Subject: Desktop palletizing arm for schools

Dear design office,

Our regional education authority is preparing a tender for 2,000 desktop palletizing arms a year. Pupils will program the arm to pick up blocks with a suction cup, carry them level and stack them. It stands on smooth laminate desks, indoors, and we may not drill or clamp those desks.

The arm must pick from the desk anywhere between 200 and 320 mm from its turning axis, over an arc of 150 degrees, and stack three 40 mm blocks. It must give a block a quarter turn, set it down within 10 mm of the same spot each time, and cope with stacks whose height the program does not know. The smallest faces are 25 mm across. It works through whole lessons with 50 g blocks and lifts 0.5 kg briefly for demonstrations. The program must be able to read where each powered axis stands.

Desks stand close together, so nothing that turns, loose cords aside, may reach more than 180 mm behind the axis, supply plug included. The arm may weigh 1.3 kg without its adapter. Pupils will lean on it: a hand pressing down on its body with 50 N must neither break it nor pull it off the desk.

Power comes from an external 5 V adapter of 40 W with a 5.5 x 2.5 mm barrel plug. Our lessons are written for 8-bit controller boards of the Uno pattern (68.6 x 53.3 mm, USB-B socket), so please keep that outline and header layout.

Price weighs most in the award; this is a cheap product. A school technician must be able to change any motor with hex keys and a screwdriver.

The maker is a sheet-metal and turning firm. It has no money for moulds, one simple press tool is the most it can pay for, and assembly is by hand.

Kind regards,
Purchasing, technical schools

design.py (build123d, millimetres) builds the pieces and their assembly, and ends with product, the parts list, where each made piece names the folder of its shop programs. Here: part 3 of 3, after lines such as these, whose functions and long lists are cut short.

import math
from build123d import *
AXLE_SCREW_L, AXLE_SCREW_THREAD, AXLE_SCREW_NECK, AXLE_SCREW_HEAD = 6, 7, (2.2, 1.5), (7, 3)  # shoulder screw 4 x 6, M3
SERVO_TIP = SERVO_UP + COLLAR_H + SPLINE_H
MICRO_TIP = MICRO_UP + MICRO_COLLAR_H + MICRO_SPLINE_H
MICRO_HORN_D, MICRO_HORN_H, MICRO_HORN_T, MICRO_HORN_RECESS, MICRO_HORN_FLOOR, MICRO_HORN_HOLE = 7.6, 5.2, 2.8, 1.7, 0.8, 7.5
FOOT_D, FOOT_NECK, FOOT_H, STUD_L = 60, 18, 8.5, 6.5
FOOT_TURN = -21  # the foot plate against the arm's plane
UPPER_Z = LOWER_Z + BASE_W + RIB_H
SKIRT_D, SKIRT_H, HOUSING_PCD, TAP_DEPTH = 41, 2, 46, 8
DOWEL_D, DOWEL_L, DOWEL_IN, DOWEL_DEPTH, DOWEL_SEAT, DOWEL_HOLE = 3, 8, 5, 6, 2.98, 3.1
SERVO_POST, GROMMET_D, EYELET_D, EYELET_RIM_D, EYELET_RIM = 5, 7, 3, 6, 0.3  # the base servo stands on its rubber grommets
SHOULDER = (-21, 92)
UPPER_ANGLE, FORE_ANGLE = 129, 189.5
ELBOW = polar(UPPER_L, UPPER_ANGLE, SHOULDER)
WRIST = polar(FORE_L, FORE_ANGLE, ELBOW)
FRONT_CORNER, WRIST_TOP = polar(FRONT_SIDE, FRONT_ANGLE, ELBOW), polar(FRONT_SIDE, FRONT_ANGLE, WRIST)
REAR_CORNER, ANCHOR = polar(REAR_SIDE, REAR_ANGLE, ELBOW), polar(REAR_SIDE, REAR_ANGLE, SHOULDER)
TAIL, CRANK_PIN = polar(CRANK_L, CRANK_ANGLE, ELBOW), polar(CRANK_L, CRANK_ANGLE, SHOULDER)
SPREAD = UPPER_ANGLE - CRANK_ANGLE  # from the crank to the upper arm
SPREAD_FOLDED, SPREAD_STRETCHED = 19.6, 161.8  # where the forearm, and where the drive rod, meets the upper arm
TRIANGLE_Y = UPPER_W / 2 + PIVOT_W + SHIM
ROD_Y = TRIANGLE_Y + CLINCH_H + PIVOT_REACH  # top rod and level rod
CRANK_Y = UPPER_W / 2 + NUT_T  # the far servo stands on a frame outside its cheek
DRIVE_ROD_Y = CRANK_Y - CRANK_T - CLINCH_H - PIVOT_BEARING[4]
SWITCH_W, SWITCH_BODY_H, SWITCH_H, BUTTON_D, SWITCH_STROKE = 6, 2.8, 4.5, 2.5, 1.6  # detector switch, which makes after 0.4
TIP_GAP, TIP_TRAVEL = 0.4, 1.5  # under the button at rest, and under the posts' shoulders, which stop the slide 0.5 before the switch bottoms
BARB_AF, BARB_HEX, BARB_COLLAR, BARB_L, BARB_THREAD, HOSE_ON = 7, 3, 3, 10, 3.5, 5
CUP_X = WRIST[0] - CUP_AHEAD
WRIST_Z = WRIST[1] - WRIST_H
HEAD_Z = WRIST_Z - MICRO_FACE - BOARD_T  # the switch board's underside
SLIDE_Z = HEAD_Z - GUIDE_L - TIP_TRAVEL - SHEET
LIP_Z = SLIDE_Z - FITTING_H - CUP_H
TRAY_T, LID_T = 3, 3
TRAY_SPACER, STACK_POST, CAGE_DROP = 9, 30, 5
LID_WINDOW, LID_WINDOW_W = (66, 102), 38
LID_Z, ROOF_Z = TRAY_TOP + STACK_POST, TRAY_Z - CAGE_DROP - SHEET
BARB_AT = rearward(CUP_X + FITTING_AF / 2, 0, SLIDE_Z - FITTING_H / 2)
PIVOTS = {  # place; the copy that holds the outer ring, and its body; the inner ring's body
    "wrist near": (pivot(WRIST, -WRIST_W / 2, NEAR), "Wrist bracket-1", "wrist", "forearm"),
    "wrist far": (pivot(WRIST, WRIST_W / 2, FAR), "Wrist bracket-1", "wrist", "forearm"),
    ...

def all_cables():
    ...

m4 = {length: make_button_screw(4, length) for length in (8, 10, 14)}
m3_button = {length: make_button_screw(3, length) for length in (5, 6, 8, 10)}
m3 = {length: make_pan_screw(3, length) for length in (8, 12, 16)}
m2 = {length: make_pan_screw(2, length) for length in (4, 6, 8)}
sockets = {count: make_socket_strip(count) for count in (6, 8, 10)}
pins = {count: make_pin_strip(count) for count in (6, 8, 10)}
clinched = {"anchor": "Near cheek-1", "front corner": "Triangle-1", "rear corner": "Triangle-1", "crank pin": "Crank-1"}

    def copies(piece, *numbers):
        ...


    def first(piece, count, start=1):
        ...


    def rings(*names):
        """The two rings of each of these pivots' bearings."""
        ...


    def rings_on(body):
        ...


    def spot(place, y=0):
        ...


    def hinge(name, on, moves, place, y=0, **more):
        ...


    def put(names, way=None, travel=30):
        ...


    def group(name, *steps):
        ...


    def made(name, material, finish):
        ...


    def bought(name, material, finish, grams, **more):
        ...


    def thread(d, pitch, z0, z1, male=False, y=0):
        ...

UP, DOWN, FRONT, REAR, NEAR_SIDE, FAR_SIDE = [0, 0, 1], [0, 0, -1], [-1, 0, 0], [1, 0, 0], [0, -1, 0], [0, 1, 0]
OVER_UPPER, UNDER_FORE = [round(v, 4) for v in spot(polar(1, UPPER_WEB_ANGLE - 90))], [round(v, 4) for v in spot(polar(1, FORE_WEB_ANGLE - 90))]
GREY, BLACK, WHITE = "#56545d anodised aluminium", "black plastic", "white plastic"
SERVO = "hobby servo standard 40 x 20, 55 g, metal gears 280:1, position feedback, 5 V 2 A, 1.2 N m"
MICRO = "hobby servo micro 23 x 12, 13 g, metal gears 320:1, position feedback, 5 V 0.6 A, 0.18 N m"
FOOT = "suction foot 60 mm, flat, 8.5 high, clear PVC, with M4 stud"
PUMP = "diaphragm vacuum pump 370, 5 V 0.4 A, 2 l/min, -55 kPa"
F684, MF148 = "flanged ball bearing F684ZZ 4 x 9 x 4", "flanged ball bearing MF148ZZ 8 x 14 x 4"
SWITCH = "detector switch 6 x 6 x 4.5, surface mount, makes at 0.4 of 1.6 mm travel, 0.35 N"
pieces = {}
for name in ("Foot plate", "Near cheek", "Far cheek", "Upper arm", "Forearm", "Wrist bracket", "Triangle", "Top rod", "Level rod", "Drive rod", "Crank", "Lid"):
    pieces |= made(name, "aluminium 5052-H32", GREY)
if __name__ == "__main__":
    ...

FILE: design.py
    for name in ("Pedestal", "Housing", "Deck", "Tie post", "Nut bar", "Servo frame", "Horn ring", "Nut frame", "Tray"):
        pieces |= made(name, "aluminium 6061-T6", GREY)
    for name in ("Stub axle", "Wrist pin", "Elbow pin", "Tail pin", "Top pin", "Guide post", "Cup fitting"):
        pieces |= made(name, "brass C360", "nickel")
    for name in ("Cage plate", "Front cradle", "Rear cradle"):
        pieces |= made(name, "acrylic", BLACK)
    for name in ("Switch board", "Controller board", "Shield board"):
        pieces |= made(name, "FR4", BLACK)
    pieces |= made("Slide plate", "acetal (POM)", BLACK) | made("Cradle pad", "foam", "black foam")
    pieces |= made("Hub cap", "free-cutting steel 11SMnPb30", "zinc steel")
    pieces |= {f"Button screw M3x{length}": {"bought": f"ISO7380 M3x{length}", "finish": "nickel"} for length in m3_button}
    pieces |= {f"Screw M4x{length}": {"bought": f"ISO7380 M4x{length}", "finish": "nickel"} for length in m4}
    pieces |= {f"Screw M{d}x{length}": {"bought": f"ISO7045 M{d}x{length}", "finish": "nickel"} for d, lengths in ((3, m3), (2, m2)) for length in lengths}
    pieces |= {f"Socket strip {n}": bought(f"stacking socket strip, {n} ways at 2.54 mm, 8.5 high, 3 A", "pbt", BLACK, 0.05 * n) for n in sockets}
    pieces |= {f"Pin strip {n}": bought(f"pin strip, {n} ways at 2.54 mm, 3 A", "pbt", BLACK, 0.05 * n) for n in pins}
    pieces |= {name: bought(f"wafer-head screw M2 x {length}, head 5.5 x 0.8, cross recess", "steel", "nickel", grams, threads=[thread(2, 0.4, 0, -length, True)])
               for name, length, grams in (("Guide screw", 4, 0.2), ("Grommet screw", 8, 0.3))}
    pieces |= {
        "Flanged screw": bought("flanged button head screw M3 x 8, ISO 7380-2", "steel", "nickel", 0.7, threads=[thread(3, 0.5, 0, -8, True)]),
        "Shoulder screw": bought("shoulder screw 4 x 6, M3, 12.9", "alloy steel 12.9", "blackened steel", 1.7,
                                 threads=[thread(3, 0.5, -AXLE_SCREW_NECK[1], -AXLE_SCREW_THREAD, True)]),
        "Clinch nut": {"bought": "CLINCH M4"},
        "Dowel": {"bought": f"ISO2338 {DOWEL_D}x{DOWEL_L}"},
        "Wave washer": bought("wave spring washer for bearing 6201, 31.6 x 26.4 x 0.4, 50 N", "spring steel", "bright steel", 0.744, flexible=True),
        "Fitting nut": {"bought": "ISO4035 M6", "finish": "nickel"},
        "Shim": bought("shim washer 4 x 6 x 0.5, stainless", "stainless steel", "stainless steel", 0.06),
        "Base bearing inner": {"bought": "BEARING 6805"},
        "Base bearing outer": {"bought": "BEARING 6805"},
        "Pivot bearing outer": bought(F684, "bearing steel", "ground steel", 0.8),
        "Pivot bearing inner": bought(F684, "bearing steel", "ground steel", 0.3),
        "Hub bearing outer": bought(MF148, "bearing steel", "ground steel", 1.6),
        "Hub bearing inner": bought(MF148, "bearing steel", "ground steel", 0.7),
        "Foot cup": bought(FOOT, "soft PVC", "clear", 11),
        "Foot stud": bought(FOOT, "brass", "brass", 1.5, threads=[thread(4, 0.7, FOOT_H, FOOT_H + STUD_L, True)]),
        "Servo case": bought(SERVO, "pa6, glass-filled", BLACK, 53),
        "Servo case screws": bought(SERVO, "steel", "nickel", 0.5),
        "Servo output": bought(SERVO, "brass", "brass", 1.5, threads=[thread(3, 0.5, SERVO_TIP, SERVO_TIP - 5.5)]),
        "Servo horn": bought("servo disc horn 20 mm, 25 teeth, aluminium", "aluminium", "plain aluminium", 1.7),
        "Servo post": bought("male-female hexagon standoff M2 x 5 + 3, 4 across flats, brass", "brass", "brass", 0.58,
                             threads=[thread(2, 0.4, -0.6, -3, True), thread(2, 0.4, SERVO_POST, 1.5)]),
        "Grommet": bought("servo mounting grommet for a 4.4 mm hole, 2.5 mm ear", "rubber", "black rubber", 0.12),
        "Eyelet": bought("servo mounting eyelet 3 x 5.2, brass", "brass", "brass", 0.2),
        "Micro servo case": bought(MICRO, "pa6, glass-filled", BLACK, 12.3),
        "Micro servo output": bought(MICRO, "brass", "brass", 0.7, threads=[thread(2, 0.4, MICRO_TIP, MICRO_TIP - 5.5)]),
        "Micro horn": bought("servo horn, two arms tapped M2, 21 teeth, aluminium", "aluminium", "plain aluminium", 0.9,
                             threads=[thread(2, 0.4, 0, MICRO_HORN_T, y=y) for y in (-MICRO_HORN_HOLE, MICRO_HORN_HOLE)]),
        "Tip switch body": bought(SWITCH, "pa6", BLACK, 0.25),
        "Tip switch button": bought(SWITCH, "pom", "brown plastic", 0.03),
        "Switch socket": bought("JST PH socket, 2 poles, side entry, 2 A", "pa6", WHITE, 0.15),
        "Switch plug": bought("JST PH plug, 2 poles, 2 A", "pa6", WHITE, 0.15),
        "Hose barb": bought("hose barb M5, hose 3 mm, straight, nickel-plated brass, with thread seal", "brass", "nickel", 1.7,
                            threads=[thread(5, 0.8, 0, -BARB_THREAD, True)]),
        "Bellows cup": bought("bellows suction cup 21 mm, 1.5 folds, silicone, push-on, 11 N", "silicone", "translucent white", 2.2),
        "Cable clip": bought("self-adhesive cable clip 9 mm, nylon", "pa6", BLACK, 0.35),
        "Tray spacer": bought("aluminium round spacer M3 x 9, plain, outside 6", "aluminium", "plain aluminium", 0.5),
        "Board spacer": bought("round spacer M2 x 3, bore 2.2, outside 4, nylon", "pa6", WHITE, 0.03),
        "Stack post": bought("hexagon standoff M3 x 30, female-female, 5.5 across flats, brass", "brass", "nickel", 5.93,
                             threads=[thread(3, 0.5, 0, TAP_DEPTH), thread(3, 0.5, STACK_POST, STACK_POST - TAP_DEPTH)]),
        "Cage stud": bought("male-female hexagon standoff M3 x 5 + 6, 5.5 across flats, brass", "brass", "nickel", 1.23,
                            threads=[thread(3, 0.5, -0.75, -6, True), thread(3, 0.5, CAGE_DROP, 1.5)]),
        "Pump motor": bought(PUMP, "steel", "zinc steel", 48),
        "Pump head": bought(PUMP, "ABS", "#e4e0d4 plastic", 14),
        "Valve": bought("miniature solenoid air valve 3/2, 5 V 0.22 A", "steel", "zinc steel", 16),
        "USB socket": bought("USB-B socket, right angle, for boards", "steel", "nickel", 3.5),
        "Servo header": bought("Molex SL header, 4 poles, 2.54 mm pitch, shrouded and polarised, 3 A", "pbt", BLACK, 0.9),
        "Servo plug": bought("Molex SL plug, 4 poles, 2.54 mm pitch, with latch, 3 A", "pbt", BLACK, 0.6),

        "Micro servo socket": bought("JST XH socket, 4 poles, top entry, 3 A", "pa6", WHITE, 0.45),
        "Micro servo plug": bought("JST XH plug, 4 poles, 3 A", "pa6", WHITE, 0.35),
        "Load socket": bought("JST XH socket, 2 poles, top entry, 3 A", "pa6", WHITE, 0.25),
        "Load plug": bought("JST XH plug, 2 poles, 3 A", "pa6", WHITE, 0.2),
        "Supply jack": bought("barrel jack PJ-063BH 5.5 x 2.5, for boards, 8 A", "pbt", BLACK, 2),
        "Supply plug": bought("DC barrel plug 5.5 x 2.5 of the 5 V 8 A adapter", "PVC", BLACK, 5),
    }

    controller_parts = ["USB socket-1", "Socket strip 6-1", "Socket strip 8-1", "Socket strip 8-2", "Socket strip 10-1"]
    shield_pins = ["Pin strip 6-1", "Pin strip 8-1", "Pin strip 8-2", "Pin strip 10-1"]
    shield_parts = [*first("Servo header", 3), "Micro servo socket-1", "Switch socket-2", *first("Load socket", 2), "Supply jack-1"]
    shield_plugs = [*first("Servo plug", 3), "Micro servo plug-1", "Switch plug-2", *first("Load plug", 2), "Supply plug-1"]

    def servo_unit(n):
        return [f"Servo case-{n}", f"Servo case screws-{n}", f"Servo output-{n}"]

    def base_bearing(n):
        return [f"Base bearing outer-{n}", f"Base bearing inner-{n}"]

    product = {
        "name": "Desktop palletizing arm with suction cup",
        "yearly": 2000,
        "pieces": pieces,
        "bodies": {
            "base": ["Foot plate-1", *first("Foot cup", 4), *first("Foot stud", 4), "Pedestal-1", *first("Base bearing inner", 2), "Wave washer-1", "Hub cap-1",
                     "Servo output-1", "Servo horn-1", "Button screw M3x6-1", *first("Button screw M3x10", 4), *first("Screw M3x8", 4)],
            "turret": ["Housing-1", *first("Base bearing outer", 2), *first("Dowel", 2), "Deck-1", "Near cheek-1", "Far cheek-1", "Tie post-1", *first("Servo case", 3),
                       *first("Servo case screws", 3), *first("Servo post", 4), *first("Grommet", 4), *first("Eyelet", 4), *first("Grommet screw", 4),
                       *first("Nut bar", 2), "Servo frame-1", *first("Flanged screw", 4), "Clinch nut-1", "Cable clip-5", *rings_on("turret"),
                       *copies("Screw M4x8", 1, 5, 6), *first("Screw M4x10", 4), *first("Screw M3x8", 16, 5),
                       *first("Screw M3x12", 3), "Tray-1", *first("Tray spacer", 4), *first("Screw M3x16", 4), *first("Stack post", 8), *first("Cage stud", 4),
                       *first("Cage plate", 2), "Lid-1", *first("Button screw M3x6", 8, 3), "Front cradle-1", "Rear cradle-1",
                       "Cradle pad-1", "Pump motor-1", "Pump head-1", "Valve-1", "Controller board-1", *first("Board spacer", 4), *first("Screw M2x8", 4),
                       *controller_parts, "Shield board-1", *shield_pins, *shield_parts, *shield_plugs],
            "upper arm": ["Upper arm-1", "Servo output-2", "Servo horn-2", "Horn ring-1", *first("Button screw M3x8", 4), "Button screw M3x6-2",
                          "Hub bearing outer-1", *first("Cable clip", 2), *rings_on("upper arm")],
            "crank": ["Crank-1", "Servo output-3", "Servo horn-3", *first("Button screw M3x5", 4), "Button screw M3x8-5", "Stub axle-1", "Hub bearing inner-1",
                      "Clinch nut-4", "Screw M4x8-4", *rings_on("crank")],
            "forearm": ["Forearm-1", "Wrist pin-1", "Elbow pin-1", "Tail pin-1", "Shim-1", *first("Shoulder screw", 2), *copies("Screw M4x10", 5, 7), "Screw M4x14-1",
                        *first("Cable clip", 2, 3), *rings_on("forearm")],
            "triangle": ["Triangle-1", *first("Clinch nut", 2, 2), *first("Screw M4x8", 2, 2), *rings_on("triangle")],
            "drive rod": ["Drive rod-1", *rings_on("drive rod")],
            "level rod": ["Level rod-1", *rings_on("level rod")],
            "top rod": ["Top rod-1", *rings_on("top rod")],
            "wrist": ["Wrist bracket-1", "Top pin-1", "Screw M4x10-6", "Micro servo case-1", *first("Screw M2x6", 2), *first("Nut frame", 2), *rings_on("wrist")],
            "head": ["Switch board-1", "Micro servo output-1", "Micro horn-1", *first("Screw M2x4", 3), "Tip switch body-1", "Switch socket-1", "Switch plug-1",
                     *first("Guide post", 4), *first("Screw M2x6", 4, 3), *first("Guide screw", 4)],
            "cup": ["Slide plate-1", "Cup fitting-1", "Fitting nut-1", "Hose barb-1", "Bellows cup-1"],
            "button": ["Tip switch button-1"],
        },
        "joins": [
            # The small bearings' light press is backed by retaining compound
            *[[rings(name)[0], holder, "press"] for name, (_, holder, *_) in PIVOTS.items()],
            ["Hub bearing outer-1", "Upper arm-1", "press"], ["Base bearing inner-1", "Pedestal-1", "press"],
            *[[part, "Housing-1", "press"] for part in first("Base bearing outer", 2) + first("Dowel", 2)],
            *[[f"{name} pin-1", "Forearm-1", "press"] for name in ("Wrist", "Elbow", "Tail")], ["Top pin-1", "Wrist bracket-1", "press"],
            *[[f"Clinch nut-{n}", sheet, "press"] for n, sheet in enumerate(clinched.values(), 1)],
            *[[f"Cable clip-{n}", part, "glue"] for n, part in enumerate(("Upper arm-1", "Upper arm-1", "Forearm-1", "Forearm-1", "Servo case-1"), 1)],
            ["Bellows cup-1", "Cup fitting-1", "snap"],
            ["Tip switch body-1", "Switch board-1", "solder"], ["Switch socket-1", "Switch board-1", "solder"],
            *[[part, "Controller board-1", "solder"] for part in controller_parts],
            *[[part, "Shield board-1", "solder"] for part in shield_pins + shield_parts],
            # Plugs hold by their spring contacts, and pull out by hand
            ["Switch plug-1", "Switch socket-1", "press"],
            *[[plug, socket, "press"] for plug, socket in zip(shield_pins + shield_plugs, controller_parts[1:] + shield_parts)],
        ],
        "joints": [
            {"name": "base", "type": "hinge", "on": "base", "moves": "turret", "at": [0, 0, UPPER_Z], "axis": UP, "range": [FOOT_TURN - 90, FOOT_TURN + 90]},
            # These two ranges limit each other: the controller keeps upper arm and forearm 30 to 150 degrees apart, and the cup above the table.
            # Beyond that the links meet, at the ends of elbow pivot and crank pin, 18 degrees or more short of dead centre: the crank can't pass the upper arm.
            hinge("shoulder", "turret", "upper arm", SHOULDER, range=[55 - UPPER_ANGLE, 175 - UPPER_ANGLE]),
            hinge("elbow", "turret", "crank", SHOULDER, CRANK_Y, range=[170 - FORE_ANGLE, 280 - FORE_ANGLE]),
            hinge("elbow pivot", "upper arm", "forearm", ELBOW, range=[SPREAD - SPREAD_STRETCHED, SPREAD - SPREAD_FOLDED]),
            hinge("crank pin", "crank", "drive rod", CRANK_PIN, DRIVE_ROD_Y, range=[SPREAD_FOLDED - SPREAD, SPREAD_STRETCHED - SPREAD]),
            hinge("triangle pivot", "forearm", "triangle", ELBOW, -TRIANGLE_Y),
            hinge("anchor", "turret", "level rod", ANCHOR, -ROD_Y),
            hinge("front corner", "triangle", "top rod", FRONT_CORNER, -ROD_Y),
            hinge("wrist pivot", "forearm", "wrist", WRIST),
            {"name": "cup", "type": "hinge", "on": "wrist", "moves": "head", "at": [CUP_X, 0, WRIST_Z - MICRO_TIP], "axis": UP, "range": [-90, 90]},
            {"name": "tip", "type": "slide", "on": "head", "moves": "cup", "at": [CUP_X, 0, SLIDE_Z], "axis": UP, "range": [0, TIP_TRAVEL], "holds_by": "load"},
            {"name": "tip switch", "type": "slide", "on": "head", "moves": "button", "at": [CUP_X, 0, HEAD_Z - SWITCH_H], "axis": UP, "range": [0, SWITCH_STROKE]},
        ],
        "loops": [
            {"between": ["drive rod", "forearm"], "at": spot(TAIL, DRIVE_ROD_Y), "axis": NEAR_SIDE},
            {"between": ["level rod", "triangle"], "at": spot(REAR_CORNER, -ROD_Y), "axis": NEAR_SIDE},
            {"between": ["top rod", "wrist"], "at": spot(WRIST_TOP, -ROD_Y), "axis": NEAR_SIDE},
        ],
        "stops": [{"joint": "tip", "at": 0, "between": ["Slide plate-1", "Guide screw-1"]},
                  {"joint": "tip", "at": TIP_TRAVEL, "between": ["Slide plate-1", "Guide post-1"]},
                  {"joint": "elbow pivot", "at": SPREAD - SPREAD_FOLDED, "between": ["Forearm-1", "Upper arm-1"]},
                  {"joint": "elbow pivot", "at": SPREAD - SPREAD_STRETCHED, "between": ["Drive rod-1", "Upper arm-1"]}],
        "followers": [{"joint": "tip switch", "between": ["Tip switch button-1", "Cup fitting-1"], "toward": -1}],
        "drives": [
            *[{"joint": joint, "by": [f"Servo case-{n}", f"Servo output-{n}"], "rated": 0.4, "peak": 1.2, "speed": 350, "brake": False}
              for n, joint in enumerate(("base", "shoulder", "elbow"), 1)],
            {"joint": "cup", "by": ["Micro servo case-1", "Micro servo output-1"], "rated": 0.06, "peak": 0.18, "speed": 480, "brake": False},
        ],
        "tools": [{"on": "Bellows cup-1", "at": [CUP_X, 0, LIP_Z], "payload_kg": 0.5}],
        "stands": False,  # its four suction feet hold it to the table
        "mounted": first("Foot cup", 4),
        # Servo rail: 5 V 8 A from the adapter, by the cord and the barrel jack on the shield, through an 8 A fuse, with 1000 uF and a suppressor diode that
        #   shorts a wrong or reversed adapter. With every motor stalled it draws 7.3 A. There is no stop button: pulling the plug cuts every drive.
        #   Base, shoulder and elbow servos (2 A stalled) and cup servo (0.6 A stalled, behind a 1.1 A resettable fuse): each has its own driver, and a four-wire
        #   lead to a keyed header with pulse (D11, D13, D12, D10), 5 V, ground and the potentiometer's wiper (A2, A0, A1, A3). They have no brakes.
        #   The three large servos have latched Molex SL plugs and the cup servo a JST XH, so that no lead goes behind the wrong fuse.
        #   Pump (0.4 A, D6) and valve (0.22 A, D5): a MOSFET and a flyback diode each on the shield, and a red and a black wire.
        # Logic rail: 5 V 0.1 A, from the servo rail or from USB, each through a diode; a suppressor array guards the USB socket's lines.
        #   Tip switch: D2, by the black twin lead, with a keyed plug at each end.
        # Air: cup, barb, long hose, the valve's side nozzle; its end nozzle, short hose, pump. Valve and pump are on to grip; switched off, the valve vents the cup.
        "cables": all_cables(),
        "order": [
            put("Pedestal-1"), put(base_bearing(1), UP),
            group("housing", put("Housing-1"), put(first("Dowel", 2), UP)),
            put("@housing", UP), put(base_bearing(2), UP),  # both while the housing is warm
            put("Wave washer-1", UP), put("Hub cap-1", UP), put("Servo horn-1", UP), put(first("Button screw M3x10", 4), UP),
            put("Deck-1", UP), put(first("Screw M3x12", 3), UP), put(first("Servo post", 4), UP),
            group("base servo", put(servo_unit(1)), put(first("Grommet", 2), REAR), put(first("Grommet", 2, 3), FRONT), put(first("Eyelet", 4), DOWN),
                  put("Cable clip-5", UP)),
            put("@base servo", UP, 40), put("Button screw M3x6-1", DOWN, 40), put(first("Grommet screw", 4), UP, 40),
            put("Foot plate-1", DOWN), put(first("Screw M3x8", 4), DOWN),
            *[put([f"Foot cup-{n}", f"Foot stud-{n}"], DOWN) for n in (1, 2, 3, 4)],
            group("pump cage",
                  put("Pump motor-1"), put("Pump head-1", REAR), put("Cradle pad-1", FRONT, 40), put("Front cradle-1", FRONT, 40), put("Valve-1", REAR, 45),
                  put("Rear cradle-1", REAR), put("Cage plate-1", DOWN), put(first("Stack post", 4), UP, 40), put(first("Screw M3x8", 4, 17), DOWN),
                  put("Cage plate-2", UP), put(first("Cage stud", 4), UP)),
            group("controller", put("Controller board-1"), *[put(part, UP) for part in controller_parts]),
            group("shield", put("Shield board-1"), put(shield_parts, UP), put(shield_pins, DOWN)),
            group("rear stack",
                  put("Tray-1"), put(first("Stack post", 4, 5), UP), put(first("Screw M3x8", 4, 9), DOWN), put("@pump cage", DOWN),
                  put(first("Button screw M3x6", 4, 7), UP, 40),
                  put(first("Board spacer", 4), UP, 40), put("@controller", UP, 40), put(first("Screw M2x8", 4), UP, 40), put("@shield", UP)),
            put(first("Tray spacer", 4), UP), put("@rear stack", UP, 80), put(first("Screw M3x16", 4), UP, 40),
            group("upper arm",
                  put("Upper arm-1"), put(rings("elbow near"), NEAR_SIDE), put(rings("elbow far"), FAR_SIDE),
                  put(["Hub bearing outer-1", "Hub bearing inner-1"], FAR_SIDE),
                  put(first("Cable clip", 2), OVER_UPPER), put("Servo horn-2", NEAR_SIDE), put("Horn ring-1", OVER_UPPER), put(first("Button screw M3x8", 4), NEAR_SIDE)),
            group("near side",
                  put("Near cheek-1"), put("Clinch nut-1", FAR_SIDE), put(servo_unit(2), NEAR_SIDE), put(first("Nut bar", 2), FAR_SIDE),
                  put(first("Screw M4x10", 4), NEAR_SIDE, 40),
                  put("@upper arm", FAR_SIDE), put("Button screw M3x6-2", FAR_SIDE, 45), put("Tie post-1", FAR_SIDE), put("Screw M4x8-5", NEAR_SIDE)),
            put("@near side", NEAR_SIDE, 80), put(first("Screw M3x8", 2, 5), NEAR_SIDE),
            group("forearm", put("Forearm-1"), put(["Wrist pin-1", "Elbow pin-1"], NEAR_SIDE), put("Tail pin-1", FAR_SIDE), put(first("Cable clip", 2, 3), UNDER_FORE)),
            put("@forearm", UP, 40), put("Shoulder screw-2", FAR_SIDE),
            group("triangle",
                  put("Triangle-1"), put(first("Clinch nut", 2, 2), NEAR_SIDE), put(rings("triangle"), NEAR_SIDE), put("Screw M4x14-1", NEAR_SIDE),
                  put("Shim-1", FAR_SIDE)),  # the shim rides on its screw
            put("@triangle", NEAR_SIDE),
            group("level rod", put("Level rod-1"), put(rings("anchor"), FAR_SIDE), put(rings("rear corner"), NEAR_SIDE)),
            put("@level rod", OVER_UPPER, 40), put("Screw M4x8-1", FAR_SIDE), put("Screw M4x8-3", NEAR_SIDE),
            group("drive rod", put("Drive rod-1"), put(rings("crank pin"), NEAR_SIDE), put(rings("tail"), FAR_SIDE)),
            group("crank",
                  put("Crank-1"), put("Clinch nut-4", NEAR_SIDE), put("Servo horn-3", FAR_SIDE), put(first("Button screw M3x5", 4), FAR_SIDE),
                  put("@drive rod", NEAR_SIDE), put("Screw M4x8-4", NEAR_SIDE)),
            group("far side",
                  put("Far cheek-1"), put("Servo frame-1", FAR_SIDE), put(first("Button screw M3x6", 4, 3), NEAR_SIDE), put(servo_unit(3), FAR_SIDE),
                  put("@crank", NEAR_SIDE), put("Stub axle-1", NEAR_SIDE), put("Button screw M3x8-5", NEAR_SIDE)),
            put("@far side", FAR_SIDE, 60), put(first("Screw M3x8", 2, 7), FAR_SIDE), put("Screw M4x8-6", FAR_SIDE),
            put(first("Flanged screw", 4), FAR_SIDE, 40),  # only now: the stub axle has drawn the elbow servo, which has 0.7 of float, on to the shoulder's axis
            put("Screw M4x10-7", FAR_SIDE),
            group("switch board",
                  put("Switch board-1"), put(["Tip switch body-1", "Tip switch button-1"], DOWN), put("Switch socket-1", DOWN), put(first("Guide post", 4), DOWN),
                  put(first("Screw M2x6", 4, 3), UP)),
            group("cup holder", put("Cup fitting-1"), put("Hose barb-1", REAR), put("Slide plate-1", UP), put("Fitting nut-1", UP)),
            group("wrist",
                  put("Wrist bracket-1"), put(rings("wrist near"), NEAR_SIDE), put(rings("wrist far"), FAR_SIDE),
                  put(["Micro servo case-1", "Micro servo output-1"], DOWN), put("Nut frame-1", REAR, 40), put("Nut frame-2", FRONT),
                  put(first("Screw M2x6", 2), DOWN), put("Top pin-1", NEAR_SIDE, 40),
                  put("Micro horn-1", DOWN), put("Screw M2x4-1", DOWN), put("@switch board", DOWN), put(first("Screw M2x4", 2, 2), DOWN),
                  put("@cup holder", DOWN), put(first("Guide screw", 4), DOWN), put("Bellows cup-1", DOWN)),
            put("@wrist", DOWN, 60), put("Shoulder screw-1", FAR_SIDE), put("Screw M4x10-5", NEAR_SIDE),
            group("top rod", put("Top rod-1"), put(rings("front corner"), NEAR_SIDE), put(rings("wrist top"), NEAR_SIDE)),
            put("@top rod", NEAR_SIDE), put(["Screw M4x8-2", "Screw M4x10-6"], NEAR_SIDE),
            put("Switch plug-1", REAR, 12), put("Switch plug-2") | {"path": [[-6, 0, 0], [0, 0, 30]]},
            put([*first("Servo plug", 3), "Micro servo plug-1", *first("Load plug", 2)], UP),
            put("Lid-1", UP), put(first("Screw M3x8", 4, 13), UP), put("Supply plug-1", REAR),
        ],
        "show": [
            {"move": {"base": -70, "shoulder": 5, "elbow": 18}, "seconds": 1},
            {"move": {"shoulder": 15, "elbow": 31}, "seconds": 0.7},
            {"move": {"tip": TIP_TRAVEL}, "seconds": 0.2},
            {"move": {"shoulder": -35, "elbow": 5, "tip": 0}, "seconds": 1},
            {"move": {"base": 45, "cup": 90}, "seconds": 1.4},
            {"move": {"shoulder": 0, "elbow": 46}, "seconds": 1},
            {"move": {"base": 0, "shoulder": 0, "elbow": 0, "cup": 0}, "seconds": 1.2},
        ],
        "spec": {
            "grams": 1110,
            "volts": 5,
            "watts": 40,
            "loads": [{"on": "Cup fitting-1", "newtons": 4.9, "way": DOWN},
                      {"on": "Lid-1", "newtons": 50, "way": DOWN, "at": [LID_WINDOW[1] + 5, 0, LID_Z + LID_T]}],  # the payload, and a hand on the rear stack
            "flows": [{"of": "air", "bar": 0.55, "in": [CUP_X, 0, LIP_Z + 1], "out": list(BARB_AT.position + (BARB_HEX + BARB_L - 1, 0, 0)), "bore": 2}],
        },
    }
